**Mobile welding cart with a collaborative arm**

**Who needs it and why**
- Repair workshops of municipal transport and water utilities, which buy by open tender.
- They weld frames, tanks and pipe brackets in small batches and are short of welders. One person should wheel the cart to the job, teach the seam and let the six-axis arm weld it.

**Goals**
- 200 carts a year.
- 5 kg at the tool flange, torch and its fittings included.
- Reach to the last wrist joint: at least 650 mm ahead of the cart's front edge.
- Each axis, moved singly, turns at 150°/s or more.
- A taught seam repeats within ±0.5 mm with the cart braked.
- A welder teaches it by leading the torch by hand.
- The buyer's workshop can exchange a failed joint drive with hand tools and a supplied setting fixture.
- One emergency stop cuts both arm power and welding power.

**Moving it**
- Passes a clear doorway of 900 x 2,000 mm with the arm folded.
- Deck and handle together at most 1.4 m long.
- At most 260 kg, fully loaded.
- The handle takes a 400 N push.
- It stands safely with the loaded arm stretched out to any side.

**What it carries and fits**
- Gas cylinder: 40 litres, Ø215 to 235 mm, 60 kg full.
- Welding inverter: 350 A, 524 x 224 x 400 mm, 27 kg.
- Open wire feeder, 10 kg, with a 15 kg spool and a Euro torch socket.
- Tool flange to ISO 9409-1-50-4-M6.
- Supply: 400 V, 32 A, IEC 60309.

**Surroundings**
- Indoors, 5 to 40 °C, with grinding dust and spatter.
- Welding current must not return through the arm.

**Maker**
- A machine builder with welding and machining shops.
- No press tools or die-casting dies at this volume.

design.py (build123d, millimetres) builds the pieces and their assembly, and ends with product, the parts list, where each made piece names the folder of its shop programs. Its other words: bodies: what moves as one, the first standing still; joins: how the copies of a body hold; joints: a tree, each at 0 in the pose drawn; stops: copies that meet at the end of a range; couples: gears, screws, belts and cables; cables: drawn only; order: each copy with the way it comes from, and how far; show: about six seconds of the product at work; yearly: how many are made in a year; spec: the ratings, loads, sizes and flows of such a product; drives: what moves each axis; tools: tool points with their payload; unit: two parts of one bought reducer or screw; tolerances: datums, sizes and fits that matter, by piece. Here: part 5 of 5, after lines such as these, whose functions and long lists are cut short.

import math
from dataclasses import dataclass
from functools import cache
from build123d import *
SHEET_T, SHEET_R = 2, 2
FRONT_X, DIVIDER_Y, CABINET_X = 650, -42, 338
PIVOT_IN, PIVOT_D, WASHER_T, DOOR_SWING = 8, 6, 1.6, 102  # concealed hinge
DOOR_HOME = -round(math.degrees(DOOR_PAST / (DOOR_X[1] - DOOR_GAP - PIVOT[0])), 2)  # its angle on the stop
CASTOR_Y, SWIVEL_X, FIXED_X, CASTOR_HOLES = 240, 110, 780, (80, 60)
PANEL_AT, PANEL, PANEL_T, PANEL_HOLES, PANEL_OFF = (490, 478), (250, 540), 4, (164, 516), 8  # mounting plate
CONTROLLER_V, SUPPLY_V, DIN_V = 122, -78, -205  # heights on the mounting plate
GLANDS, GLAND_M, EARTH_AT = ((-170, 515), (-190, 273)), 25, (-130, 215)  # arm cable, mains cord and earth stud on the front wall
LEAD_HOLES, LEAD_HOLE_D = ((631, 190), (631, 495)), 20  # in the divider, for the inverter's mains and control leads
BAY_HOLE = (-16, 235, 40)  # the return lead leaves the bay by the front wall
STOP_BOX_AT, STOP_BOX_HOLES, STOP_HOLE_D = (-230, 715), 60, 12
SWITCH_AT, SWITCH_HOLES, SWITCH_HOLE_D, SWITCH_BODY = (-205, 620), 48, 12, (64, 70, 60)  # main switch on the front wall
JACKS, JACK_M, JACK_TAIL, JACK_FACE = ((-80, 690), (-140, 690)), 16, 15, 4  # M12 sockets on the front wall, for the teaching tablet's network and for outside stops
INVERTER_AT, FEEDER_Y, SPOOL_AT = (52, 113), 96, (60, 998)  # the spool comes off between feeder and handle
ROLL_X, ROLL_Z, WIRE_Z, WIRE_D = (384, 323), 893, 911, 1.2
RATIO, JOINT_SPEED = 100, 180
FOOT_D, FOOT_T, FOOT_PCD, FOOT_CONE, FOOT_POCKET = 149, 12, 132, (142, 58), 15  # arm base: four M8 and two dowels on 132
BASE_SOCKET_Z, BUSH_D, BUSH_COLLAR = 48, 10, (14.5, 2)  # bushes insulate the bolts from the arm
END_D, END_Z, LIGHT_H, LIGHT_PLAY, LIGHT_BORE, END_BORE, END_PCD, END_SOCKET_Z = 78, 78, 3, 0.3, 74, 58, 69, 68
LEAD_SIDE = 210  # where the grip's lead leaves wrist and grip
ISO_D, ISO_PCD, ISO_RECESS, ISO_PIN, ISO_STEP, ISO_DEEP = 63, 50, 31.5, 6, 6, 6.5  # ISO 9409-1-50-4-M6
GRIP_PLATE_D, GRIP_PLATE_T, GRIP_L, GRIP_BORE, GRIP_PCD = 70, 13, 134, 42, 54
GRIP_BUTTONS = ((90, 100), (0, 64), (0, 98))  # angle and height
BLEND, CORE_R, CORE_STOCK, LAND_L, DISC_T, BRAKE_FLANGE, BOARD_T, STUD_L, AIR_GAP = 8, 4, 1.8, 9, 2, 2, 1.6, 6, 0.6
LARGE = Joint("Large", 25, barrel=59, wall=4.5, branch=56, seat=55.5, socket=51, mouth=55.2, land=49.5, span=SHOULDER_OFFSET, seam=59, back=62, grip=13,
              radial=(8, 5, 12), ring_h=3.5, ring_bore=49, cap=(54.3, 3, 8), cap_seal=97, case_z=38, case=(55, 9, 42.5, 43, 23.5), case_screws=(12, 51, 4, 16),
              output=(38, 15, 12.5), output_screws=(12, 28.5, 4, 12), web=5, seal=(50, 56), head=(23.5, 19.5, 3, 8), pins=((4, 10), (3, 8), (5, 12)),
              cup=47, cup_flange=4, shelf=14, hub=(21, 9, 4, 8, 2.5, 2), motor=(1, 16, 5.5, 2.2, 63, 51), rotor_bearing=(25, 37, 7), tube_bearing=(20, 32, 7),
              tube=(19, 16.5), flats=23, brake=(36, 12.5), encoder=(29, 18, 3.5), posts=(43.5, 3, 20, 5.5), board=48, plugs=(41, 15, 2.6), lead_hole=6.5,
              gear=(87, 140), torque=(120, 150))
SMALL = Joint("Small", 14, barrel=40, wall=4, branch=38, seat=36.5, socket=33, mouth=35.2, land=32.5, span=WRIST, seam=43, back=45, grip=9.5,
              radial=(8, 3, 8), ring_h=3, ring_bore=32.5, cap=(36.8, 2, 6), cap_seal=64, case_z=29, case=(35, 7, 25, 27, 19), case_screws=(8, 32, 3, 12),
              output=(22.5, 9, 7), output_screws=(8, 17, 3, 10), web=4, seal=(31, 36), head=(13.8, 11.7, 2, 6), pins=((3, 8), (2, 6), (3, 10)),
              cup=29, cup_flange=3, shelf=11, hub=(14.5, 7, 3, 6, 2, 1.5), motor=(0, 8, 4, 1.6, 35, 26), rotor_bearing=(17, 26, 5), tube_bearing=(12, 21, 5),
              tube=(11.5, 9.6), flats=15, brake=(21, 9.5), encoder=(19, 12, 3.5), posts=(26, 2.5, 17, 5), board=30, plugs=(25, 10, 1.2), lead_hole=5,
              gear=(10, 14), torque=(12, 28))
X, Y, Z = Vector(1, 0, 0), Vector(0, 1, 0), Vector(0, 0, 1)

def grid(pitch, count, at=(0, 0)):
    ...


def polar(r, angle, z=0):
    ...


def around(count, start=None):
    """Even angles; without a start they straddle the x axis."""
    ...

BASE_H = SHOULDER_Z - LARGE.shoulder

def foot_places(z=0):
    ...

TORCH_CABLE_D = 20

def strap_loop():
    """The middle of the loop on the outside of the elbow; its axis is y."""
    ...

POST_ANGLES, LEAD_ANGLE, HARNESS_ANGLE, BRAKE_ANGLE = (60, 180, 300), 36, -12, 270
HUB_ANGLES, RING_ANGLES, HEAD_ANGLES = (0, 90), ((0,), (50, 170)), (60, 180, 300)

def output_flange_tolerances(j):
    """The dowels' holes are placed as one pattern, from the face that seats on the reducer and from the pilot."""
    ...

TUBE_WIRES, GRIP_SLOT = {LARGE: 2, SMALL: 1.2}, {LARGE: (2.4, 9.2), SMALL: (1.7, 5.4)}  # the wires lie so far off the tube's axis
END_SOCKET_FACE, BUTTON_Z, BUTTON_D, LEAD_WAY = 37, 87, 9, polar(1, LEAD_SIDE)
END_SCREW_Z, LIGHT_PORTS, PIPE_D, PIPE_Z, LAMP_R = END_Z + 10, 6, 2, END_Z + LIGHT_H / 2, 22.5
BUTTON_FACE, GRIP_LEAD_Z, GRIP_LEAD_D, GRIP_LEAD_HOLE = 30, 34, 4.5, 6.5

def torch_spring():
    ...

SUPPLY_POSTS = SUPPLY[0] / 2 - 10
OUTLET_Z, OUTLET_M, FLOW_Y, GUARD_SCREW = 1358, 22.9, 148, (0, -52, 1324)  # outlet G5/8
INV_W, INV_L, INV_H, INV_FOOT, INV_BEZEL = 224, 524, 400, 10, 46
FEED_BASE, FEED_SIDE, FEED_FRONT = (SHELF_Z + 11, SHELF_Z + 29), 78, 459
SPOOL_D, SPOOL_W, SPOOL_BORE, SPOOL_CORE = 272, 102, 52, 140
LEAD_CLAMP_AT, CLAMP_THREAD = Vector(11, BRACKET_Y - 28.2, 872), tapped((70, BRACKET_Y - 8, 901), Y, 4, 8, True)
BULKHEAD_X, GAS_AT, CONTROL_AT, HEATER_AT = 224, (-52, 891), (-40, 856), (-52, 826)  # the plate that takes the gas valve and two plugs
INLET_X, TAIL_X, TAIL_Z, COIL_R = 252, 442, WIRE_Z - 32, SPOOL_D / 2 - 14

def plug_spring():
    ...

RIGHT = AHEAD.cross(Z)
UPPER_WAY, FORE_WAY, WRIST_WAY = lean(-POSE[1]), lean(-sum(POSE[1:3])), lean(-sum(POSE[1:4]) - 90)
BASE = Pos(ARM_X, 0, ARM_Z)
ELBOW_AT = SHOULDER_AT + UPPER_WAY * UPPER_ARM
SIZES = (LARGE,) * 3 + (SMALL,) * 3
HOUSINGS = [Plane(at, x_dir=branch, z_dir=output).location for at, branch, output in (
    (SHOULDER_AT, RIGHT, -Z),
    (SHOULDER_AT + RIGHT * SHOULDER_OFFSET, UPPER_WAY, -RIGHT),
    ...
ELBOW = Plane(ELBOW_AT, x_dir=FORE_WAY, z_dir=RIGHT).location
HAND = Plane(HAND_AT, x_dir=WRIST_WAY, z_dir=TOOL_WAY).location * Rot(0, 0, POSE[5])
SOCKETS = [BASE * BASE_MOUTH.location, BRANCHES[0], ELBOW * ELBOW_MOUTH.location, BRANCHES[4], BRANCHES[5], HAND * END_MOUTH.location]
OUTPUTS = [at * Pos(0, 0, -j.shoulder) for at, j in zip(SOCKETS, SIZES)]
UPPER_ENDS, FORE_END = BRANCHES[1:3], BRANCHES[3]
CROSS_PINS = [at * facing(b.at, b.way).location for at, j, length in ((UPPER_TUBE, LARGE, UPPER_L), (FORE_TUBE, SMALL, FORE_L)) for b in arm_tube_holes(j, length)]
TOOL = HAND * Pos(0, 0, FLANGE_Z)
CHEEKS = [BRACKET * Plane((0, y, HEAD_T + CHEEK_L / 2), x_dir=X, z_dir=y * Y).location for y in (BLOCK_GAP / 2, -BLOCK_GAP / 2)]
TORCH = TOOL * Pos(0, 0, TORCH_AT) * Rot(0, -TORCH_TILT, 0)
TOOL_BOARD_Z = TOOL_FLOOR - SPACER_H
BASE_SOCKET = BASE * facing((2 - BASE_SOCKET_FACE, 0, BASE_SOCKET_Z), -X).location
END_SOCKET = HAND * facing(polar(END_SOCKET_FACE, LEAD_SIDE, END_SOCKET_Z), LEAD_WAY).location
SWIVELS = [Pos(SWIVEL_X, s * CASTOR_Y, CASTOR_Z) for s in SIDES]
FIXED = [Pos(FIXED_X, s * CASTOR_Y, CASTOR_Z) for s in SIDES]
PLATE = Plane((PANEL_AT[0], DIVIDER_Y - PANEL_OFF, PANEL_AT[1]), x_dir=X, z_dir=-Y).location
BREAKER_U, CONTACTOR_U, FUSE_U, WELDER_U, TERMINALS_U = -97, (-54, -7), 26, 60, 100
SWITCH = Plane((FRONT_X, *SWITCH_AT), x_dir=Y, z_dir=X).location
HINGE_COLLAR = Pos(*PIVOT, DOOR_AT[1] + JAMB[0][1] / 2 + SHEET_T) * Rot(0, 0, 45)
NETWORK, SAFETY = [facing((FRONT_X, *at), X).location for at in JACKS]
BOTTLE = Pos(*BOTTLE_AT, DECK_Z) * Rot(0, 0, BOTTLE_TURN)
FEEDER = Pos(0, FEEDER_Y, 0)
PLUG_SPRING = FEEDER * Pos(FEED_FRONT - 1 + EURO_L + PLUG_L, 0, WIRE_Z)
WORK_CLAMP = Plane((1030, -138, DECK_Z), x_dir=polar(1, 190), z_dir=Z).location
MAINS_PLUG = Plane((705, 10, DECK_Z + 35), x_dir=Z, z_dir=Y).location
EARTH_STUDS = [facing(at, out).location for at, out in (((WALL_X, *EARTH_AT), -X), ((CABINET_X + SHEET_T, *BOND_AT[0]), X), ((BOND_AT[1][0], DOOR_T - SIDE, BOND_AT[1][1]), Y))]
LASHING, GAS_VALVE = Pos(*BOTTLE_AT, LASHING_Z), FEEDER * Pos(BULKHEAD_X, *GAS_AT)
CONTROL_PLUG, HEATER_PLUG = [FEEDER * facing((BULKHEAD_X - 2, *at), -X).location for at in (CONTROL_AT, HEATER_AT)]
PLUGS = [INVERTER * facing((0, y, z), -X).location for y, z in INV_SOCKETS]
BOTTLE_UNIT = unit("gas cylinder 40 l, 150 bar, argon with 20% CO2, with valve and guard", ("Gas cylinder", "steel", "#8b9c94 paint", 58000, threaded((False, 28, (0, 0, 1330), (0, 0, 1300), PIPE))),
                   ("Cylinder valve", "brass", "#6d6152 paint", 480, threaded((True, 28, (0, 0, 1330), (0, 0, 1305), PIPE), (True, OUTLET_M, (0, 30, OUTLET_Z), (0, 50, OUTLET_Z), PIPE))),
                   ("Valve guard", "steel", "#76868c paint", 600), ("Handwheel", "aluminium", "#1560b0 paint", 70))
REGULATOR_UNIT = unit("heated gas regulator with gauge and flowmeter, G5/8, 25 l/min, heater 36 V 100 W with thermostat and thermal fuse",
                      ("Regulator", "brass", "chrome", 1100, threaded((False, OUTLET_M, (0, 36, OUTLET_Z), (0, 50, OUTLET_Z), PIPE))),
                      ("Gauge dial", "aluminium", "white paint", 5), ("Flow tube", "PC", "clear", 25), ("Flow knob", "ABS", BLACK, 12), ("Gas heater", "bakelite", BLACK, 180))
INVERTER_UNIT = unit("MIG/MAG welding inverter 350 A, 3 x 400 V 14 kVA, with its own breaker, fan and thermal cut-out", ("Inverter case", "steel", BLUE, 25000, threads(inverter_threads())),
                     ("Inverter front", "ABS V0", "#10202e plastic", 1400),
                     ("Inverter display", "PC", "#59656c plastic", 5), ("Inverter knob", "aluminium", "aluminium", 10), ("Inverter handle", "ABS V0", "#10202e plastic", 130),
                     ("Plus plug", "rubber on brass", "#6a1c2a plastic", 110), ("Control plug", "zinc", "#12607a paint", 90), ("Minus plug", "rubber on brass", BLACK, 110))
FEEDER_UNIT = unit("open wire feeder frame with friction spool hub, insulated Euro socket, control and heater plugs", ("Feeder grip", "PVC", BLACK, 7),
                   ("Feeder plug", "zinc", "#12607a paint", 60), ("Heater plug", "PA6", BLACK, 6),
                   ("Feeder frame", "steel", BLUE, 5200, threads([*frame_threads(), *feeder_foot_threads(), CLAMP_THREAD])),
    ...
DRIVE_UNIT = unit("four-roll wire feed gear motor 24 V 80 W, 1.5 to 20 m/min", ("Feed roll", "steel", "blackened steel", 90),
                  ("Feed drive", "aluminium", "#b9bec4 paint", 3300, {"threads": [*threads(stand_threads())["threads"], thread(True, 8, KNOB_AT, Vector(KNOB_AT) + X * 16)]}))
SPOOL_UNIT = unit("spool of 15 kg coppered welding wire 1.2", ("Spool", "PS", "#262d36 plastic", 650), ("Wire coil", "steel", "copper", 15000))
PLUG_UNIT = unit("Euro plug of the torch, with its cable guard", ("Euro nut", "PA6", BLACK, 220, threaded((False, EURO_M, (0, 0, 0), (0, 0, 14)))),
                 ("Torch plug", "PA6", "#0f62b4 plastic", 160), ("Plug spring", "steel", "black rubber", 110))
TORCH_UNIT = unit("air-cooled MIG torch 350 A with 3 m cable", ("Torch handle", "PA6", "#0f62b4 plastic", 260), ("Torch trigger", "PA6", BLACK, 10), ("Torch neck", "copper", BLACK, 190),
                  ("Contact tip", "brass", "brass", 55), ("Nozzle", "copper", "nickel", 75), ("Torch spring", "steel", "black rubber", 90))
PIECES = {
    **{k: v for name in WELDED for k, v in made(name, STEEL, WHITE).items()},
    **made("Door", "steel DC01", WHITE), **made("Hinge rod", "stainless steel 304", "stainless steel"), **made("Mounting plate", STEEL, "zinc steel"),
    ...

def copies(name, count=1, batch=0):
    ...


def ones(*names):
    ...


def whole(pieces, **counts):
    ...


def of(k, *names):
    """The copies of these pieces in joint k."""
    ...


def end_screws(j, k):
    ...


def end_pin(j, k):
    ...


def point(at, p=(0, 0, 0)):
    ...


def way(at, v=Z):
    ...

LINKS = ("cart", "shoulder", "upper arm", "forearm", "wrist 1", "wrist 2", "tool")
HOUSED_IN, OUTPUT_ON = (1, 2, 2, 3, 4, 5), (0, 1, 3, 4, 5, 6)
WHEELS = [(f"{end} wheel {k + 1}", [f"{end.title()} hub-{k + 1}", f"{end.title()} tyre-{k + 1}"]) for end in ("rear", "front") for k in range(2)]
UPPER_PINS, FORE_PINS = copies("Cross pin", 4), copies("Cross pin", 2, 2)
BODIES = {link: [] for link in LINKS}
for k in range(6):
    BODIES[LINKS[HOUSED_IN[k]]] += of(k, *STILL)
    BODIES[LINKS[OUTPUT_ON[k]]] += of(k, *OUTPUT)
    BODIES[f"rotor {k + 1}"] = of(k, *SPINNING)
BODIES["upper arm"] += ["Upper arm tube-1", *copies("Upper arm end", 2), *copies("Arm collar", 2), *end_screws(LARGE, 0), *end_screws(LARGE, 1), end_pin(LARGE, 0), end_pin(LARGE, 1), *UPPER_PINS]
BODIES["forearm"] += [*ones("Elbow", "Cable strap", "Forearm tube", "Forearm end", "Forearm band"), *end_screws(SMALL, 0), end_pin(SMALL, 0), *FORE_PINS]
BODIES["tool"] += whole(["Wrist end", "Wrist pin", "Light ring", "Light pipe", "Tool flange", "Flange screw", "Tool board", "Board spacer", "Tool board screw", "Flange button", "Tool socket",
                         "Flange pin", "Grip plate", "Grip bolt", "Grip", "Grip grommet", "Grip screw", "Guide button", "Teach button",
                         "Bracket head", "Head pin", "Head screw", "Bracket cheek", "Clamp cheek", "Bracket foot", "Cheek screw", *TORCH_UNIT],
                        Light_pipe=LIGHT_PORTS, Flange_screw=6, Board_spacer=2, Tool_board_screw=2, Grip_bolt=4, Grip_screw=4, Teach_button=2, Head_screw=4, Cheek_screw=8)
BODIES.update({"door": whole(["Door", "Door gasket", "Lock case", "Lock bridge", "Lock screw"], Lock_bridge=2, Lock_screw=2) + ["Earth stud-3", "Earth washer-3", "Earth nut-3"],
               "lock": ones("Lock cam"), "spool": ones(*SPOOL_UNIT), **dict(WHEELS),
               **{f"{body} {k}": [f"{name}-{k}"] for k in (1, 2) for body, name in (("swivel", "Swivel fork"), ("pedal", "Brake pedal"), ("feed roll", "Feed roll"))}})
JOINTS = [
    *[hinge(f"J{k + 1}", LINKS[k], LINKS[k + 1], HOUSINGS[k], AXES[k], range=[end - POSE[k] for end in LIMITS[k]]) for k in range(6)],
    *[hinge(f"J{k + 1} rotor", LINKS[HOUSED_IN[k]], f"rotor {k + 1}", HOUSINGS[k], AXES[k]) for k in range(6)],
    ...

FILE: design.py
# MAG welds; the sheets are stitched, and caulked round the cabinet and its gutter; the studs are stud-welded, and the earth studs are masked from the powder.
SEAMS = [("Skirt-1", "Deck-1"), ("Rear strip-1", "Deck-1"),
         *[(c, "Deck-1") for c in whole(["Side rail", "Cross member", "Nose rail", "Outrigger", "Post"], Side_rail=2, Cross_member=3, Nose_rail=2, Outrigger=2, Post=2)],
         *[(c, "Deck-1") for c in ones("Side panel", "Divider", "Cabinet shell", "Vent wall", "Front wall", "Cylinder collar", "Pedestal")],
         *[(f"Cross member-{m}", f"Side rail-{k}") for m in (1, 2, 3) for k in (1, 2)], *[(f"Nose rail-{k}", "Cross member-3") for k in (1, 2)],
         *[(f"Outrigger-{k}", f"{rail}-{k}") for k in (1, 2) for rail in ("Nose rail", "Side rail")],
         *[(f"Castor plate-{k + 1}", c) for k in range(4) for c in (f"Side rail-{k % 2 + 1}", "Cross member-2" if k < 2 else f"Outrigger-{k - 1}")],
         *[(f"{a}-{k}", f"{b}-{k}") for k in (1, 2) for a, b in (("Knee", "Post"), ("Handle arm", "Knee"), ("Handle cap", "Handle arm"))],
         *[(f"{a}-1", f"{b}-{k}") for k in (1, 2) for a, b in (("Handle bar", "Handle arm"), ("Cross rail", "Post"))],
         *[(c, "Door frame-1") for c in ones("Door jamb", "Door lip", "Door stop")], ("Door jamb-1", "Cabinet shell-1"),
         ("Side panel-1", "Post-2"), ("Side panel-1", "Front wall-1"), ("Side panel-1", "Cabinet shell-1"), ("Divider-1", "Side panel-1"), ("Divider-1", "Front wall-1"),
         ("Cabinet shell-1", "Front wall-1"), ("Vent wall-1", "Cabinet shell-1"), ("Cabinet rail-1", "Vent wall-1"), ("Rail cap-1", "Cabinet rail-1"),
         *[(f"Rail cap-{k + 1}", f"Side rail-{k}") for k in (1, 2)], ("Pedestal top-1", "Pedestal-1"), ("Chain stud-1", "Post-1"), ("Chain stud-2", "Rail cap-1"),
         ("Earth stud-1", "Front wall-1"), ("Earth stud-2", "Vent wall-1"), ("Earth stud-3", "Door-1"), ("Side panel-1", "Cross rail-1"),
         *[("Lashing anchor-1", c) for c in (*copies("Lashing eye", 2), "Divider-1", "Deck-1")], *[(c, "Vent wall-1") for c in copies("Filter stud", 4)],
         *[(c, "Skirt-1") for c in copies("Side rail", 2) + copies("Nose rail", 2)]]
# The bearings' bonded seats take a medium retaining compound, which a puller parts.
FITS = (("stator", "motor cup", "glue"), ("rotor", "rotor shaft", "glue"), ("rotor bearing inner", "rotor shaft", "press"), ("rotor bearing outer", "motor cup", "glue"),
        ("tube bearing outer", "rotor shaft", "glue"), ("tube bearing inner", "output tube", "glue"), ("motor encoder reader", "drive board", "solder"),
        ("output encoder reader", "drive board", "solder"), ("lead grommet", "motor cup", "press"), ("harness grip", "drive board", "press"), ("seal", "housing", "press"),
        ("cup pin", "housing", "press"), ("spigot pin", "output flange", "press"))
RAIL_DEVICES = [*ones("Breaker", "Arm fuse", "Welder contactor", "Terminals"), *copies("Contactor", 2)]
JOINS = [
    *[[a, b, "weld"] for a, b in SEAMS], *[[*of(k, a, b), how] for k in range(6) for a, b, how in FITS],
    *[[c, *of(k, "output flange"), "press"] for k in range(6) for c in of(k, "output pin")],
    *[[c, "Upper arm tube-1", "glue"] for c in copies("Upper arm end", 2)], *[[c, "Forearm tube-1", "glue"] for c in ones("Elbow", "Forearm end")],
    *[[c, "Upper arm tube-1", "press"] for c in UPPER_PINS], *[[c, "Forearm tube-1", "press"] for c in FORE_PINS],
    *[[end_pin(LARGE, k), f"Upper arm end-{k + 1}", "press"] for k in range(2)], [end_pin(SMALL, 0), "Forearm end-1", "press"],
    *[[c, "Pedestal top-1", "press"] for c in copies("Base pin", 2)], ["Wrist pin-1", "Wrist end-1", "press"], ["Head pin-1", "Grip-1", "press"],
    *[[c, "Divider-1", "press"] for c in copies("Plate standoff", 4)],  # clinched
    *[[c, "DIN rail-1", "snap"] for c in RAIL_DEVICES],
    *[[*pair, "press"] for _, pair in WHEELS],
    *[[c, "Gas cylinder-1", "press"] for c in copies("Cylinder bumper", 2)],  # stretched on
    ["Handwheel-1", "Cylinder valve-1", "press"],
    *[["Cylinder lashing-1", c, "tie"] for c in ("Gas cylinder-1", *copies("Lashing eye", 2))],
    ["Valve guard-1", "Gas cylinder-1", "clamp"], ["Hinge rod-1", "Cabinet shell-1", "rests"],
    *[[c, "Deck-1", "rests"] for c in ones("Gas cylinder", "Work clamp", "Mains plug")],
    ["Door gasket-1", "Door-1", "glue"], ["Cable strap-1", "Elbow-1", "tie"], ["Flange pin-1", "Grip plate-1", "press"], ["Flange button-1", "Tool flange-1", "glue"],
    *[[c, "Tool flange-1", "glue"] for c in ("Light ring-1", *copies("Light pipe", LIGHT_PORTS))], ["Grip grommet-1", "Grip-1", "press"],
]


def put(names, source=None, travel=40, **more):
    step = {"put": [names] if isinstance(names, str) else list(names), **more}
    return {**step, "from": list(source), "travel": travel} if source is not None else step


def group(name, steps):
    return {"group": name, "steps": steps}


def radially(names, at, angles):
    return [put(name, way(at, polar(1, a)), 25) for name, a in zip(names, angles)]


def joint_steps(k):
    """One joint, built and tried as a module."""
    j, at, out, n = SIZES[k], HOUSINGS[k], OUTPUTS[k], f"J{k + 1}"
    front, rear, long = way(at), way(at, -Z), j.seam + j.back + 20
    return group(n, [
        put(of(k, "housing")), put(of(k, "cup pin"), front),
        group(f"{n} cartridge", [
            put(of(k, "reducer case", "output bearing ring", "wave generator")),
            group(f"{n} shaft", [put(of(k, "rotor shaft")), put(of(k, "rotor"), rear, 60), put(of(k, "tube bearing inner", "tube bearing outer"), front)]),
            put(f"@{n} shaft", rear), *radially(of(k, "set screw"), at, HUB_ANGLES),
            group(f"{n} motor", [put(of(k, "motor cup")), put(of(k, "lead grommet"), rear), put(of(k, "rotor bearing inner", "rotor bearing outer"), front, 80),
                                 put(of(k, "stator", "windings"), front, 80)]),
            put(f"@{n} motor", rear, 100), put(of(k, "output tube"), front, long), put(of(k, "tube screw"), front),
            put(of(k, "brake", "brake disc"), rear, 50), put(of(k, "standoff"), rear, 50),
            put(of(k, "motor encoder ring"), rear), *radially(of(k, "motor ring screw"), at, RING_ANGLES[0]),
            put(of(k, "output encoder ring"), rear), *radially(of(k, "output ring screw"), out, RING_ANGLES[1])]),
        put(f"@{n} cartridge", front, long), put(of(k, "case screw"), front), put(of(k, "seal"), front),
        group(f"{n} output", [put(of(k, "output flange")), put(of(k, "output pin"), rear), put(of(k, "spigot pin"), way(out, X), 15)]),
        put(f"@{n} output", front), put(of(k, "output screw"), front),
        group(f"{n} board", [put(of(k, "drive board")), put(of(k, "motor encoder reader", "output encoder reader"), front)]),
        put(f"@{n} board", rear), put(of(k, "board screw"), rear)])


def cap_steps(k):
    """The cap goes on once the harness is plugged in."""
    rear, cap = way(HOUSINGS[k], -Z), f"J{k + 1} cap"
    return [put(of(k, "harness grip"), rear), group(cap, [put(of(k, "cap disc")), put(of(k, "cap seal"), way(HOUSINGS[k]))]), put(f"@{cap}", rear),
            put(of(k, "cap ring"), rear), put(of(k, "cap screw"), rear)]


def socket_steps(k):
    return [*radially(of(k, "socket screw"), SOCKETS[k], around(SIZES[k].radial[0])), put(of(k, "band"), in_place="opened")]


def end_steps(j, k):
    limb, at = ("Upper arm", UPPER_ENDS[k]) if j is LARGE else ("Forearm", FORE_END)
    name = f"{limb} end {k + 1}"
    return [group(name, [put(f"{limb} end-{k + 1}"), put(end_pin(j, k), way(at, X), 15)]), put(f"@{name}", way(at, -Z)), *radially(end_screws(j, k), at, around(j.radial[0]))]


def link_steps(j):
    """The cross pins go in while the bond is wet."""
    names, places = (UPPER_PINS, CROSS_PINS[:4]) if j is LARGE else (FORE_PINS, CROSS_PINS[4:])
    return [put(name, way(at, -Z), 15) for name, at in zip(names, places)]


def bolts(names, at, places, lift):
    """Each is lifted out of its hole, then taken away from the middle."""
    return [put(name, path=[[0, 0, lift], [round(20 * c, 3) for c in way(at, p)], [0, 0, -120] if lift < 0 else [round(150 * c, 3) for c in way(at, p)]]) for name, p in zip(names, places)]


def castor(k):
    return [*WHEELS[k][1], *([f"Swivel plate-{k + 1}", f"Swivel fork-{k + 1}", f"Brake pedal-{k + 1}"] if k < 2 else [f"Fixed fork-{k - 1}"])]


DOWN_TOOL, UP_TOOL = way(TOOL), way(TOOL, -Z)
# Screws of the arm, the torch's bracket and the castors are set with a medium thread-locker. The motors' plugs go on once their leads are through the cup.
# The encoder rings are set on the bench, against a gauge that lies on the pillars in the board's place; each joint's zero is stored with its spigot's dowel in a fixture.
# The hinge's collar is laid on the jamb before the door is hung, and its screw is tightened through the open door.
ORDER = [
    put("Deck-1"), put(copies("Side rail", 2), -Z), put(copies("Cross member", 3), -Z), put(copies("Nose rail", 2), -Z, 50), put(copies("Outrigger", 2), -Z), put(copies("Castor plate", 4), -Z),
    put(copies("Rail cap", 3)[1:], -Z), put("Skirt-1", -Z, 60), put("Rear strip-1", -X), put("Cylinder collar-1", Z),
    group("pedestal", [put("Pedestal-1"), put("Pedestal top-1", Z)]), put("@pedestal", Z), put(copies("Post", 2), Z),
    put("Cross rail-1", -X, 60), put(copies("Knee", 2), Z), put(copies("Handle arm", 2), -X), put(copies("Handle cap", 2), -X), put("Handle bar-1", Z),
    group("divider", [put("Divider-1"), put(copies("Plate standoff", 4), Y), put("Lashing anchor-1", -Y), put(copies("Lashing eye", 2), -Y)]),
    put("@divider", Z), put("Front wall-1", X), put("Earth stud-1", -X),
    put("Vent wall-1", -X), put(["Earth stud-2", *copies("Filter stud", 4)], X),
    group("gutter", [put("Door frame-1"), *[put(c, -Y) for c in ones("Door stop", "Door lip", "Door jamb")]]),
    group("shell", [put("Cabinet shell-1"), put("@gutter", Y)]), put("@shell", -Y, 300), put("Side panel-1", Y, 400),
    put("Cabinet rail-1", Z, 60), put("Rail cap-1", -Y), put(copies("Chain stud", 2), -Y),
    *[step for k in range(4) for step in (put(castor(k), -Z), *bolts(copies("Castor bolt", 4, k), (SWIVELS + FIXED)[k], grid(CASTOR_HOLES, (2, 2)), -12.5))],
    put(copies("Gland", 2), X), put(copies("Gland nut", 2), -X), put(copies("Divider grommet", 2), Y), put("Bay grommet-1", X), put("Stop grommet-1", -X),
    *[put(f"Earth {name}-1", -X) for name in ("washer", "nut")], *[put(f"Earth {name}-2", path=[[60, 0, 0], [0, 0, 60], [0, -100, 0]]) for name in ("washer", "nut")],
    put(ones("Stop box", "Stop button"), X), put(ones("Network socket", "Safety socket"), X), put(ones("Socket cap", "Bridging plug"), X),
    *[put(copies(name, 2), path=[[-60, 0, 0], [0, -260, 0]]) for name in ("Stop box screw", "Socket nut")],
    group("controls", [put("Mounting plate-1"), put(ones("Controller", "Power supply", "DIN rail"), -Y), put(copies("Unit screw", 8), Y), put(copies("Rail screw", 2), -Y),
                       put(RAIL_DEVICES, -Y)]),
    put("@controls", turn={"at": point(PLATE, (PANEL[0] / 2, 0, PANEL_T)), "axis": [0, 0, 1], "angle": 40}, path=[[0, -5, 0], [-30, 0, 0], [0, -330, 0]]), put(copies("Plate screw", 4), -Y),
    *[put(names, path=[[10.5, 0, 0], [0, aside, 3], [40, 0, 0], [0, -300, 0]]) for k, aside in ((1, -105), (0, 6)) for names in (f"Vent filter-{k + 1}", copies("Filter nut", 2, k))],
    put("Main switch-1", path=[[-40, 0, 0], [0, -200, 0]]), put("Switch handle-1", X), put(copies("Switch screw", 2), X),
    group("collar", [put("Rod collar-1"), put("Collar screw-1", way(HINGE_COLLAR, X), 10)]), put("@collar", path=[[30, 30, 0], [0, 0, -40], [0, -100, 0]]),
    put("Hinge washer-1", Z, 10), group("door", [put("Door-1"), *[put(f"Earth {name}-3", Y) for name in ("stud", "washer", "nut")], put("Door gasket-1", Y),
                                                 put(ones("Lock case", "Lock cam"), -Y), put(copies("Lock bridge", 2), Y), put(copies("Lock screw", 2), Y)]),
    put("@door", -Y), put("Hinge rod-1", Z, 620),
    group("feeder", [put(whole(FEEDER_UNIT)), put("Gas valve-1", path=[[70, 0, 0], [0, 200, 0]]), put("Valve nut-1", -X, 42),
                     group("drive", [put(whole(DRIVE_UNIT, Feed_roll=2)), put("Drive foot-1", -Z), put(copies("Foot screw", 2), -Z)]),
                     put("@drive", Z, 320), put(copies("Drive screw", 2), -Z), put("Pressure knob-1", X, 60),
                     put(copies("Feeder screw", 2), Z), put("Feeder screw-3", path=[[0, 0, 10.5], [0, 40, 0]]),
                     put("Lead clamp-1", -Y), put("Clamp screw-1", -Y)]),
    put("@feeder", Z, 400), put(copies("Feeder washer", 4), -Z), put(copies("Feeder bolt", 4), path=[[0, 0, -70], [-500, 0, 0]]), put(whole(PLUG_UNIT), X),
    put(whole(INVERTER_UNIT, Inverter_display=2, Inverter_handle=2), -X, 800), put(copies("Inverter washer", 4), -Z), put(copies("Inverter bolt", 4), -Z),
    group("cylinder", [put(whole(BOTTLE_UNIT)), *[put(c, Z, 380) for c in copies("Cylinder bumper", 2)],
                       put("Guard screw-1", way(BOTTLE, -X)), put("Guard nut-1", way(BOTTLE, X))]),
    put("@cylinder", path=[[0, 0, 60], [0, -400, 0]]), put("Cylinder lashing-1", in_place="wound"), put(whole(REGULATOR_UNIT), way(BOTTLE, Y)),
    group("arm", [
        put("Base-1"), put("Base socket-1", -X), put(copies("Insulating bush", 4), Z, BASE_H),
        joint_steps(0), put("@J1", Z), *socket_steps(0),
        group("upper arm", [joint_steps(1), put("@J2"), *end_steps(LARGE, 0), put("Upper arm tube-1", UPPER_WAY),
                            group("elbow joint", [joint_steps(2), put("@J3"), *end_steps(LARGE, 1)]), put("@elbow joint", UPPER_WAY),
                            *link_steps(LARGE), *[put(c, in_place="opened") for c in copies("Arm collar", 2)]]),
        put("@upper arm", RIGHT), *socket_steps(1),
        group("forearm", [put("Elbow-1"), put("Forearm tube-1", FORE_WAY), group("wrist joint", [joint_steps(3), put("@J4"), *end_steps(SMALL, 0)]), put("@wrist joint", FORE_WAY),
                          *link_steps(SMALL), put("Forearm band-1", in_place="opened")]),
        put("@forearm", -RIGHT), *socket_steps(2),
        joint_steps(4), put("@J5", RIGHT), *socket_steps(3),
        joint_steps(5), put("@J6", WRIST_WAY), *socket_steps(4),
        put("Wrist end-1", DOWN_TOOL), *socket_steps(5), put("Tool socket-1", way(END_SOCKET)), put("Wrist pin-1", DOWN_TOOL),
        group("flange", [put("Tool flange-1"), put("Flange button-1", way(HAND, Y)), put(copies("Board spacer", 2), UP_TOOL), put("Tool board-1", UP_TOOL),
                         put(copies("Tool board screw", 2), UP_TOOL), *radially(copies("Light pipe", LIGHT_PORTS), HAND, around(LIGHT_PORTS)), put("Light ring-1", UP_TOOL)]),
        put("@flange", DOWN_TOOL), put(copies("Flange screw", 6), DOWN_TOOL), *[step for k in range(6) for step in cap_steps(k)]]),
    put(copies("Base pin", 2), Z), put("Insulating plate-1", Z), put("@arm", Z, 60), *bolts(copies("Base bolt", 4), BASE, foot_places(), 46),
    group("grip plate", [put("Grip plate-1"), put("Flange pin-1", UP_TOOL)]), put("@grip plate", DOWN_TOOL), put(copies("Grip bolt", 4), DOWN_TOOL),
    group("grip", [put("Grip-1"), put("Guide button-1", way(TOOL, Y)), put(copies("Teach button", 2), way(TOOL, X)), put("Grip grommet-1", way(TOOL, LEAD_WAY)),
                   put("Head pin-1", DOWN_TOOL)]),
    put("@grip", DOWN_TOOL), *radially(copies("Grip screw", 4), TOOL, around(4, 15)),
    put("Bracket head-1", DOWN_TOOL), put(copies("Head screw", 4), DOWN_TOOL),
    group("cheek", [put("Bracket cheek-1"), put("Bracket foot-1", way(CHEEKS[1]))]), put("@cheek", way(CHEEKS[0])), put(copies("Cheek screw", 4), way(CHEEKS[0])),
    put(whole(TORCH_UNIT), way(CHEEKS[1]), 60), put("Clamp cheek-1", way(CHEEKS[1])), put(copies("Cheek screw", 4, 1), way(CHEEKS[1])),
    put(whole(SPOOL_UNIT), path=[[0, SPOOL_W + 2, 0], [0, 0, 400]]), put("Spool latch-1", Y, 20),
    put("Cable strap-1", in_place="wound"), put("Work clamp-1", path=[[0, 0, 10], [300, 0, 0]]), put("Mains plug-1", path=[[0, 0, 10], [0, 400, 0]]),
]


def cable(d, colour, stops):
    return {"d": d, "finish": f"{colour} rubber", "through": [[body, [round(c, 3) for c in at], [round(c, 4) for c in heading.normalized()]] for body, at, heading in stops]}


def carried(body, at, *points):
    return [(body, Vector(point(at, p))) for p in points]


def on_cart(*points):
    return [("cart", Vector(p)) for p in points]


def laid(d, colour, corners, bend=3.15):
    """A cable in straight runs, with bends of so many diameters' radius at the corners."""
    stops = [(*corners[0], corners[1][1] - corners[0][1])]
    for (_, before), (body, at), (_, after) in zip(corners, corners[1:], corners[2:]):
        come, go = (at - before).normalized(), (after - at).normalized()
        cut = bend * d * math.tan(math.radians(come.get_angle(go)) / 2)
        stops += [s for s in ((body, at - come * cut, come), (body, at + go * cut, go))[cut < 0.3:] if (s[1] - stops[-1][1]).length > 0.3]
    return cable(d, colour, stops + [(*corners[-1], corners[-1][1] - corners[-2][1])])


def abreast(count, d, colour, body, at, corners, across):
    """The wires of one lead, side by side."""
    return [laid(d, colour, carried(body, at, *[Vector(p) + across * 1.05 * d * (k - (count - 1) / 2) for p in corners])) for k in range(count)]


def draped(d, colour, points, start, end):
    """A cable that hangs or lies in a smooth curve; start and end are its headings there, and a point that is held has its own."""
    chords = [b[1] - a[1] for a, b in zip(points, points[1:])]
    headings = [Vector(start), *[a / a.length**2 + b / b.length**2 for a, b in zip(chords, chords[1:])], Vector(end)]
    return cable(d, colour, [(*p, h)[:3] for p, h in zip(points, headings)])


def coil(centre, radii, heights, start, turns):
    """Six points a turn, from the first radius and height to the second; turns count anticlockwise."""
    count = round(6 * abs(turns))
    return [Vector(*centre) + polar(radii[0] + (radii[1] - radii[0]) * k / count, start + 360 * turns * k / count, heights[0] + (heights[1] - heights[0]) * k / count) for k in range(count + 1)]


# The harness: 48 V, 0 V, and the bus lead with the CAN pair and the permit line. Diameters, and places across a bore, the inlet's plugs and the outlet's
HARNESS = {LARGE: ((2.4, 2.4, 2), (-0.1, 2.4, -2.4), (-2.5, 2.5, -11.5), (-2.5, 2.5, -11.5)), SMALL: ((1.7, 1.7, 1.7), (1.8, 0, -1.8), (1, -1, -11.5), (4.7, 2.7, -5.7))}
TWINS = (((3.6, 3), (1.8, 1)), ((0, -1), (-1.8, -3)), ((-3.6, -11.5),))  # the forearm's length feeds three joints, by two wires and two contacts a pole
FUSED_OUTLET = (-24, 14.5)  # where they leave the elbow's board, behind its fuse
BUS_BACK = 6  # the bus plug of the branch stands so much further from the rim, so that it can be drawn
LEADS = {LARGE: (1.6, 1.1), SMALL: (1.1, 1)}  # motor and brake wires
LEAD_PASS, PLUG_H, TALL_PLUG_H, EARTH = 1.8, 2.3, 9, "#b6c92c"  # the leads pass the board so far outside the cup, and leave the tool board's plugs at these heights


def to_plug(j, angle, side=0, pin=0):
    """From a plug under the cap to the notch in the board's rim."""
    z, across = j.board_z - BOARD_T - j.plugs[2], polar(1, angle + 90)
    return [polar(j.plugs[0], angle, z) + across * pin, polar(j.cup + LEAD_PASS, angle, z) + across * side]


def by_branch(k, pin, side):
    """From a joint's board, past the motor, onto the axis of the branch."""
    j = SIZES[k]
    x, out, (plug, notch) = j.cup + LEAD_PASS, polar(1, HARNESS_ANGLE), to_plug(j, HARNESS_ANGLE, side, pin)
    start = [plug - out * BUS_BACK, plug + out] if pin == HARNESS[j][2][2] else [plug]
    return carried(LINKS[HOUSED_IN[k]], HOUSINGS[k], *start, notch, (x, side, 0), (x + 11, side, 0))


def by_tube(k, n, side):
    """From a joint's board through its hollow shaft."""
    j = SIZES[k]
    z, x = j.board_z - BOARD_T - j.plugs[2], TUBE_WIRES[j]
    return carried(LINKS[HOUSED_IN[k]], HOUSINGS[k], (-j.plugs[1], HARNESS[j][3][n], z), (x, side, z), (x, side, j.board_z + 14))


def by_fuse(side, pin):
    """From the fused outlet of the elbow's board through its hollow shaft."""
    (end, middle), x, top = FUSED_OUTLET, TUBE_WIRES[LARGE], LARGE.board_z - BOARD_T
    y, z = middle + pin, top - LARGE.plugs[2]
    corners = [(end, y, top - SMALL.plugs[2]), (-17 + pin / 2, y, z), (-8 + pin / 2, side, z), (x, side, z), (x, side, LARGE.board_z + 14)]
    return carried(LINKS[HOUSED_IN[2]], HOUSINGS[2], *corners)


def span(first, last, middle=()):
    """One length of the harness; its two ends keep to the same side of the bore."""
    ends = min(last, key=lambda points: (points[-1][1] - first[-1][1]).length)
    return first + list(middle) + ends[::-1]


def round_elbow(n, side, pin):
    first = by_fuse(side, pin) if len(TWINS[n]) > 1 else by_tube(2, n, side)
    turn = first[-1][1] + RIGHT * (ELBOW_AT - first[-1][1]).dot(RIGHT)
    bend = [("forearm", turn + RIGHT * 60), ("forearm", turn), ("forearm", turn + FORE_WAY * 60)]
    return span(first + bend, [by_branch(3, pin, s) for s in (side, -side)])


def harness(n, colour):
    """One wire of the harness, from board to board; it takes each joint's turn as a twist along the hollow shaft."""
    (big, small), (wide, slim), (big_pin, small_pin) = [[HARNESS[j][row][n] for j in (LARGE, SMALL)] for row in range(3)]
    foot = carried("cart", BASE, (-LARGE.socket + 2, wide, BASE_SOCKET_Z), (0, wide, BASE_SOCKET_Z), (0, wide, BASE_H))
    tool = carried("tool", HAND, (0, slim, TOOL_BOARD_Z - BOARD_T - TALL_PLUG_H), (0, slim, SMALL.seam + 12))
    return [laid(size, colour, corners) for size, corners in (
        (big, span(foot, [by_tube(0, n, s) for s in (wide, -wide)])),
        (big, span(by_branch(0, big_pin, wide), [by_tube(1, n, s) for s in (wide, -wide)])),
        (big, span(by_branch(1, big_pin, wide), [by_branch(2, big_pin, s) for s in (wide, -wide)])),
        *[(small, round_elbow(n, side, pin)) for side, pin in TWINS[n]],
        *[(small, span(by_branch(k + 1, small_pin, slim), [by_tube(k, n, s) for s in (slim, -slim)])) for k in (3, 4)],
        (small, span(tool, [by_tube(5, n, s) for s in (slim, -slim)])))]


def joint_leads(k):
    j, body = SIZES[k], LINKS[HOUSED_IN[k]]
    rim, brake = j.cup + LEAD_PASS, j.brake_z - BRAKE_FLANGE - 2.5
    motor = [polar(r, LEAD_ANGLE, h) for r, h in ((j.lead_r, j.floor_z + 2), (j.lead_r, j.brake_z - 6), (rim, j.board_z + 4))]
    magnet = [polar(r, BRAKE_ANGLE, brake) for r in (j.brake[0], rim)]
    return [wire for count, d, colour, angle, start in ((3, LEADS[j][0], "orange", LEAD_ANGLE, motor), (2, LEADS[j][1], "white", BRAKE_ANGLE, magnet))
            for wire in abreast(count, d, colour, body, HOUSINGS[k], start + to_plug(j, angle)[::-1], polar(1, angle + 90))]


def button_wires():
    """From each button down the grip's bore to the end of its lead."""
    wires = []
    for k, (a, z) in enumerate(GRIP_BUTTONS):
        r, low = 14 - 1.5 * k, GRIP_LEAD_Z + 1.1 * (1 - k)
        way_down = [polar(BUTTON_FACE - 10, a, z), polar(r, a, z), polar(r, a, low), polar(13, LEAD_SIDE, low), polar(GRIP_BORE / 2, LEAD_SIDE, low)]
        wires += abreast(2, 1, "grey", "tool", TOOL, way_down, polar(1, (a + LEAD_SIDE) / 2))
    return wires


def on_plate(*points):
    return carried("cart", PLATE * Pos(0, 0, PANEL_T), *points)


INVERTER_LEAD = Vector(LEAD_HOLES[0][0], DIVIDER_Y - 18, LEAD_HOLES[0][1])  # its sheath ends here

def cabinet_wires():
    """In the mounting plate's coordinates: across, up, and out from it."""
    (first, second), post = CONTACTOR_U, SUPPLY_POSTS
    top, low, plug = DIN_V + 38, DIN_V - 38, CONTROLLER_V - 105
    wires = []
    for k, colour in enumerate(("brown", "blue")):
        u, way_in, h, v = BREAKER_U + 12 * k - 6, TERMINALS_U - 12 + 6 * k, 24 - 6 * k, SUPPLY_V - 38 + 9.5 * k
        wires += [laid(2.6, colour, on_plate((way_in, DIN_V - 28, h), (way_in, low - 24, h), (u, low - 24, h), (u, DIN_V - 41, h))),
                  laid(2.6, colour, on_plate((u, DIN_V + 41, h), (u, top + 15, h), (u, top + 15, 54 + 12 * k), (post, top + 15, 54 + 12 * k), (post, v, 54 + 12 * k), (post, v, 22))),
                  laid(2.6, colour, on_plate((u, DIN_V + 41, 40), (u, top + 24, 40), (u, top + 24, 74), (u + 30, plug + 20, 74), (u + 30, plug + 20, 55)))]
    for k, colour in enumerate(("brown", "black", "grey")):
        h = 12 + 7 * k
        wires += [laid(4, colour, on_plate((TERMINALS_U - 12 + 6 * k, DIN_V + 28, h), (TERMINALS_U - 12 + 6 * k, top + 16, h), (WELDER_U - 12 * k, top + 16, h), (WELDER_U - 12 * k, top, h)))]
    across, up, out = (PLATE.inverse() * Pos(INVERTER_LEAD) * Pos(0, PANEL_T, 0)).position
    cores = (("brown", WELDER_U, low, 40), ("black", WELDER_U - 12, low, 40), ("grey", WELDER_U - 24, low, 45), (EARTH, TERMINALS_U + 10, DIN_V - 28, 20))
    for (colour, u, v, h), (du, dv) in zip(cores, ((2.2, 2.2), (-2.2, -2.2), (2.2, -2.2), (-2.2, 2.2))):  # the four cores of the inverter's mains lead
        wires += [laid(4, colour, on_plate((u, v, h), (u, up + dv, h), (across + du, up + dv, h), (across + du, up + dv, out)))]
    plus, minus = SUPPLY_V + 19, SUPPLY_V + 38
    wires += [laid(3.6, colour, on_plate(*corners)) for colour, corners in (
        ("red", [(post, plus, 22), (post, plus, 76), (FUSE_U, plus, 76), (FUSE_U, top + 24, 76), (FUSE_U, top + 24, 44), (FUSE_U, top, 44)]),
        ("red", [(FUSE_U, low, 44), (FUSE_U, low - 14, 44), (second, low - 14, 44), (second, low, 44)]),
        ("red", [(second, top, 44), (second, top + 24, 44), (first, top + 24, 44), (first, top, 44)]),
        ("red", [(first - 15, low, 44), (first - 15, low - 14, 44), (first - 15, low - 14, 104), (first - 15, plug, 104), (first - 15, plug, 55)]),
        ("black", [(post, minus, 22), (post, minus, 70), (30, plug, 70), (30, plug, 55)]))]
    earth = on_plate((TERMINALS_U + 10, DIN_V + 2, 46), (TERMINALS_U + 10, DIN_V + 2, 84), (post, SUPPLY_V - 19, 84), (post, SUPPLY_V - 19, 22))
    bond = on_plate((post, SUPPLY_V - 19, 22), (post, SUPPLY_V - 19, 90), (74, plug + 20, 90), (74, plug + 20, 55))
    stud = on_plate((TERMINALS_U + 10, DIN_V - 28, 26)) + carried("cart", EARTH_STUDS[0], (0, 0, 12))
    foot, end = stud[0][1], stud[1][1]
    stud[1:1] = on_cart((foot.X, foot.Y, end.Z), (foot.X, end.Y, end.Z))
    door = carried("cart", EARTH_STUDS[1], (0, 0, 12)) + on_cart((388, -240, 215), (402, -235, 330)) + carried("door", EARTH_STUDS[2], (0, 0, 40), (0, 0, 12))
    pilots = [laid(2, colour, on_plate((at + u, DIN_V + 30, 54.6), (at + u, DIN_V + 30, 96), (at + u, plug + row, 96), (at + u, plug + row, 55)))
              for at in (first, second, WELDER_U) for colour, row, places in (("violet", 20, (-3, 3)), ("white", 0, (-9, 9))) for u in places]
    return wires + [laid(2.6, EARTH, earth), laid(2.6, EARTH, bond), laid(4, EARTH, stud), draped(4, EARTH, door, X, -Y), *pilots]


def feeder_lines():
    """The wire from its coil to the inlet guide, the gas from its valve to the torch's socket, and the leads of motor and valve."""
    inlet, centre = Vector(INLET_X, 0, WIRE_Z), Vector(SPOOL_AT[0], 0, SPOOL_AT[1])
    leaves = centre + (inlet - centre).normalized().rotate(Axis.Y, math.degrees(math.acos(COIL_R / (inlet - centre).length))) * COIL_R
    (y, z), (side, low), floor = GAS_AT, CONTROL_AT, FEED_BASE[1] + 3
    gas = [(BULKHEAD_X + 12, y, z - 26), (BULKHEAD_X + 12, y, floor), (TAIL_X - 18, y - 4, floor), (TAIL_X, 0, floor), (TAIL_X, 0, TAIL_Z)]
    motor = [(BULKHEAD_X, side, low), (245, side, low), (268, side, low + 13)]
    valve = [(BULKHEAD_X, side + 7, low), (240, side + 7, low), (240, side + 7, z + 26), (240, y + 13, z + 26)]
    return [laid(WIRE_D, "#b87333", carried("cart", FEEDER, leaves, inlet)), laid(8, "#1257b8", carried("cart", FEEDER, *gas)),
            *abreast(2, 2.4, "red", "cart", FEEDER, motor, Y), *abreast(2, 1.5, "white", "cart", FEEDER, valve, X + Y)]


PLUG_Y = DIVIDER_Y - PANEL_OFF - PANEL_T - 55
PLUG_Z = PANEL_AT[1] + CONTROLLER_V - 105
INVERTER_BACK, TERMINALS_AT = INVERTER_AT[0] + INV_L, point(PLATE, (TERMINALS_U, DIN_V, PANEL_T + 46))
SWITCH_BACK, SWITCH_FOOT = point(SWITCH, (0, 0, -SHEET_T - SWITCH_BODY[2])), point(SWITCH, (0, -SWITCH_BODY[1] / 2, -SHEET_T - SWITCH_BODY[2] / 2))
CLIP_Y, CLIP_Z = FEEDER_Y + LEAD_CLAMP_AT.Y, LEAD_CLAMP_AT.Z
SPRING_END, SPRING_WAY = torch_spring()[1:]
GUARD_END, GUARD_WAY = plug_spring()[1:]


def from_clip(dy, dz, *feeder):
    """From the feeder back through the clamp on its spool bracket."""
    return on_cart(*feeder) + [("cart", Vector(x, CLIP_Y + dy, CLIP_Z + dz), -X) for x in (96, 8)]


# Supply and drives
# 400 V 32 A from the plug by the coiled cord (5 x 4 mm2) and the main switch to the terminals: three phases go on by their contactor to the inverter,
# one by the breaker (C10) to the power supply and the controller. From the earth terminal, earth goes by the fourth core of its lead (4 x 4 mm2) to the inverter,
# by wires to power supply, controller and the frame's stud, and by a strap to the door.
# Plate, bushes and dowels insulate the arm from the frame.
# 48 V 21 A from the power supply: by the fuse (15 A), two contactors in series and the controller's brake chopper to the arm cable, then by the red and black wires
# (1.5 mm2, in the wrist 0.5) from board to board and to the tool board. The elbow's board feeds the forearm's twin wires and contacts (13 A) by a fuse of 10 A,
# each wrist board passes it on by a fuse of 6.3 A, and the tool board has one of 0.5 A.
# The controller holds the arm to 700 W on average and to 900 W for seconds. The green lead is the CAN pair and the permit line.
# Each drive board makes its own 12 V and 3.3 V, drives its motor by a MOSFET bridge with a shunt in each phase (orange wires; 16.5 A peak in J1 to J3, 3.4 A in J4 to J6),
# lifts its brake by 48 V pulsed to 24 (white wires), and carries the readers of both encoders.
# 24 V 1 A from the controller: both channels of the stop button (grey lead), and the coils of the three contactors (violet), whose mirror contacts it reads back (white).
# A stop cuts the arm's 48 V and the inverter's mains, and the stop relays open the permit line, without which no board can drive its bridge or lift its brake.
# The safety socket (yellow lead) takes both channels of an outside stop and of a screen's interlock, in series with the stop button; its plug bridges them when none is used.
# The network socket (green lead) takes the tablet or computer on which programs, speeds and limits are set and faults are read.
# The tool board lights the ring, and reads the flange's button and, by the grip's lead, the three buttons of the grip.
# The inverter takes setpoints and arc start from the controller; its grey lead feeds the wire drive and the gas valve with 24 V, and the gas heater with 36 V.
# 350 A go from its plus plug to the Euro socket and the torch, and come back by the work clamp.
# Gas goes from the flowmeter by the blue hose (crimped ends) and the solenoid valve to the Euro socket and the nozzle; the bores of hoses and bought units are left solid
CABLES = [
    *harness(0, "red"), *harness(1, "black"), *harness(2, "green"), *[c for k in range(6) for c in joint_leads(k)], *cabinet_wires(), *feeder_lines(),
    laid(2, "grey", carried("tool", HAND, *[polar(r, LEAD_SIDE, z) for r, z in ((15, TOOL_BOARD_Z - BOARD_T - PLUG_H), (15, END_SOCKET_Z), (END_SOCKET_FACE - 8, END_SOCKET_Z))])),
    *abreast(2, 1, "grey", "tool", HAND, [(0, END_D / 2 - 10, BUTTON_Z - 0.5), (0, 20, BUTTON_Z - 0.5), (0, 12, TOOL_BOARD_Z + 0.6)], X), *button_wires(),
    draped(GRIP_LEAD_D, "black", carried("tool", END_SOCKET, (0, 0, 22)) +
           carried("tool", TOOL, *[polar(r, LEAD_SIDE, z) for r, z in ((83, -6), (74, 24), (46, GRIP_LEAD_Z), (GRIP_BORE / 2, GRIP_LEAD_Z))]), way(END_SOCKET), way(TOOL, -LEAD_WAY)),
    laid(6, "grey", on_cart((FRONT_X + 3, *STOP_BOX_AT), (430, *STOP_BOX_AT), (430, STOP_BOX_AT[0], PLUG_Z), (430, PLUG_Y, PLUG_Z))),
    laid(6, "green", carried("cart", NETWORK, (0, 0, -JACK_TAIL)) + on_cart((PANEL_AT[0] + 90, *JACKS[0]))),
    laid(6, "yellow", carried("cart", SAFETY, (0, 0, -JACK_TAIL)) + on_cart((460, *JACKS[1]), (460, JACKS[1][0], PLUG_Z), (460, PLUG_Y, PLUG_Z))),
    laid(6, "grey", on_cart((555, PLUG_Y, PLUG_Z), (555, PLUG_Y - 24, PLUG_Z), (LEAD_HOLES[1][0], PLUG_Y - 24, PLUG_Z), (LEAD_HOLES[1][0], 60, PLUG_Z), (INVERTER_BACK, 60, PLUG_Z))),
    draped(5, "black", carried("cart", BOTTLE, (50, 98, OUTLET_Z - 26)) + on_cart((268, -130, 1445), (285, -190, 1350), (296, -216, 1280), (301, -238, 1238), (308, -240, 1208), (290, -222, 1178),
                                                                                  (289, -175, 1120), (268, -88, 1000), (186, -34, 880), (160, 16, 836))
           + carried("cart", HEATER_PLUG, (0, 0, 24)), -Z, X),
    laid(13, "black", on_cart(INVERTER_LEAD, (LEAD_HOLES[0][0], 30, LEAD_HOLES[0][1]), (LEAD_HOLES[0][0], 110, 270), (INVERTER_BACK, 110, 270)), 3.02),
    laid(13, "black", on_cart(SWITCH_BACK, (540, *SWITCH_AT), (540, SWITCH_AT[0], 400), (TERMINALS_AT[0], -165, TERMINALS_AT[2]), TERMINALS_AT)),
    draped(13, "#15222c", on_cart(SWITCH_FOOT, (590, -215, 450)) + [("cart", Vector(580, -200, 335), -Z), ("cart", Vector(636, *GLANDS[1]), X)] + on_cart((680, *GLANDS[1]), (736, -156, 250),
                                  *coil((786, -196), (58, 74), (226, 192), 70, -3), *coil((790, -196), (82, 92), (190, 177), 10, -1.5), (700, -150, 178), (705, -60, 198), point(MAINS_PLUG)), -Z, Y),
    draped(10, "#15222c", on_cart((540, PLUG_Y, GLANDS[0][1]), (590, *GLANDS[0]), (630, *GLANDS[0]), (680, *GLANDS[0]), (728, -135, 495), (715, -65, 490), (700, -10, 535), (742, 0, 580),
                                  point(BASE_SOCKET, (0, 0, 40))), -Y, X),
    draped(TORCH_CABLE_D, "#1b232b", carried("tool", TORCH, SPRING_END)
           + [("forearm", Vector(p)) for p in ((832, -78, 864), (806, -20, 808), (765, 32, 818), (700, 48, 868))]
           + [("forearm", Vector(point(ELBOW, strap_loop())), Vector(way(ELBOW, Y))), ("forearm", Vector(505, 42, 1002)), ("forearm", Vector(458, -25, 962))]
           + [("upper arm", Vector(p)) for p in ((478, -98, 872), (535, -175, 812), (610, -218, 797))]
           + on_cart((676, -232, 781), (748, -235, 680), (850, -220, 586), (906, -200, 479), (916, -175, 357), (866, -140, 280), (790, -90, 262), (765, 20, 256), (790, 130, 244),
                     (864, 175, 262), (948, 175, 348), (978, 160, 465), (944, 135, 668))
           + carried("cart", PLUG_SPRING, GUARD_END), way(TORCH, SPRING_WAY), -GUARD_WAY),
    draped(13, "#1257b8", from_clip(-6, 8, point(GAS_VALVE, (-30, 0, 0))) + on_cart((-32, -4, 828), (-30, -22, 748), (0, -75, 698), (46, -110, 724), (68, -102, 800), (82, -86, 885),
                                                                                                    (102, -60, 1005), (142, -34, 1120), (208, -28, 1285))
           + carried("cart", BOTTLE, (0, FLOW_Y, OUTLET_Z - 52)), -X, Z),
    draped(14, "#15181d", from_clip(8, -2, point(FEEDER, (TAIL_X - 3, -20, WIRE_Z)), (420, FEEDER_Y - 66, 905), (360, FEEDER_Y - 91, 885), (220, FEEDER_Y - 94, 872))
           + on_cart((-38, 16, 815), (-28, 30, 745), (40, 60, 712), (150, 70, 690), (190, 20, 625), (130, -16, 560), (35, -14, 485), (-15, 10, 390), (-42, 75, 310), (-52, 140, 246))
           + carried("cart", PLUGS[0], (0, 0, 44)), -Y, X),
    draped(9, "#6f7a84", from_clip(-5, -10, point(CONTROL_PLUG, (0, 0, 36)))
           + on_cart((-45, 14, 812), (-58, 40, 735), (-50, 66, 645), (-15, 98, 608), (50, 130, 640), (130, 120, 672), (170, 40, 640), (150, -22, 520), (35, -20, 400), (-35, 0, 345), (-62, 45, 265),
                     (-55, 92, 228)) + carried("cart", PLUGS[1], (0, 0, 62)), -X, X),
    draped(14, "#15222c", carried("cart", PLUGS[2], (0, 0, 44)) + on_cart((-54, 54, 204), (-92, 38, 194), (-108, 1, 183), (-92, -36, 176), (-54, -52, 175), (10, -36, 178), (80, -20, 179), (160, -20, 179),
                                                                           (380, -20, 179), (470, -20, 186), (590, *BAY_HOLE[:2]), (670, *BAY_HOLE[:2]),
                                                                           (745, -50, 215), *coil((895, 0), (138, 122), (180, 208), 240, 2.5), (820, 98, 216),
                                                                           (762, 10, 222), (775, -100, 230), (830, -156, 216))
           + carried("cart", WORK_CLAMP, (149, 0, 38)), -X, way(WORK_CLAMP, -X)),
]


def step(angles, seconds, fed=0):
    wire = {"wire feed 1": fed, "wire feed 2": fed, "spool": -fed / 7} if fed else {}
    return {"move": {**{f"J{k + 1}": a for k, a in enumerate(angles)}, **wire}, "seconds": seconds, "steady": bool(fed)}


SHOW = [
    step((-2, 63, -13, -15, 14, -21), 1.3), step((23, 51, 3, -23, 14, 1), 0.9, 350), step((46, 53, 3, -27, 14, 25), 0.9, 700),
    step((-13, 55, -26, 3, -27, 90), 0.9), step((23, 46, -18, -2, 13, -90), 1.4, 1260), step((0, 0, 0, 0, 0, 0), 1.2),
]

product = {
    "name": "Mobile cobot welding cart",
    "yearly": 200,
    "pieces": PIECES,
    "bodies": BODIES,
    "joins": JOINS,
    # The controller's limits keep the arm clear of the cart and the cylinder within these ranges.
    "joints": JOINTS,
    "stops": [{"joint": "door", "at": DOOR_HOME, "between": ["Door-1", "Door stop-1"]}, {"joint": "door", "at": DOOR_SWING, "between": ["Door-1", "Cabinet shell-1"]}],
    "couples": [{"follows": f"J{k + 1} rotor", "drive": f"J{k + 1}", "ratio": RATIO if k < 2 else -RATIO, "between": of(k, "wave generator", "output bearing ring"), "unit": True} for k in range(6)],
    # Through a gear of 72% the motors give 122 N m steadily and 151 at their current limit, in the wrist 18 and 29; the gears bear 140 and 14 on average.
    # Stretched out, J2 holds 87 N m and J4 6.5 with the torch, 117 and 10.7 with 5 kg in all; the brakes hold 200 and 40.
    # Wire feed: one motor turns both rolls through its gears, and the torque is the share of each
    "drives": [*[{"joint": f"J{k + 1}", "by": of(k, "stator", "rotor"), "rated": j.torque[0], "peak": j.torque[1], "speed": JOINT_SPEED, "brake": True} for k, j in enumerate(SIZES)],
               *[{"joint": f"wire feed {k}", "by": ["Feed drive-1", f"Feed roll-{k}"], "with": f"wire feed {3 - k}", "rated": 1.8, "peak": 3.5, "speed": 1100, "brake": False} for k in (1, 2)]],
    "tools": [{"on": "Tool flange-1", "at": point(TOOL), "payload_kg": 5}],  # the flange's rating: grip, bracket and torch take about 1.9 kg of it
    "tolerances": {f"{j.name} output flange": output_flange_tolerances(j) for j in (LARGE, SMALL)},
    "cables": CABLES,
    "order": ORDER,
    "show": SHOW,
    "spec": {"grams": 215000,
             "volts": 400, "watts": 13000,  # three phases; the arm takes 1000 W of it at 230 V
             "mates": [["Tool flange-1", f"PCD {ISO_PCD}"], ["Base-1", f"PCD {FOOT_PCD}"]], "loads": [{"on": "Handle bar-1", "newtons": 400, "way": [1, 0, 0]}]},
}
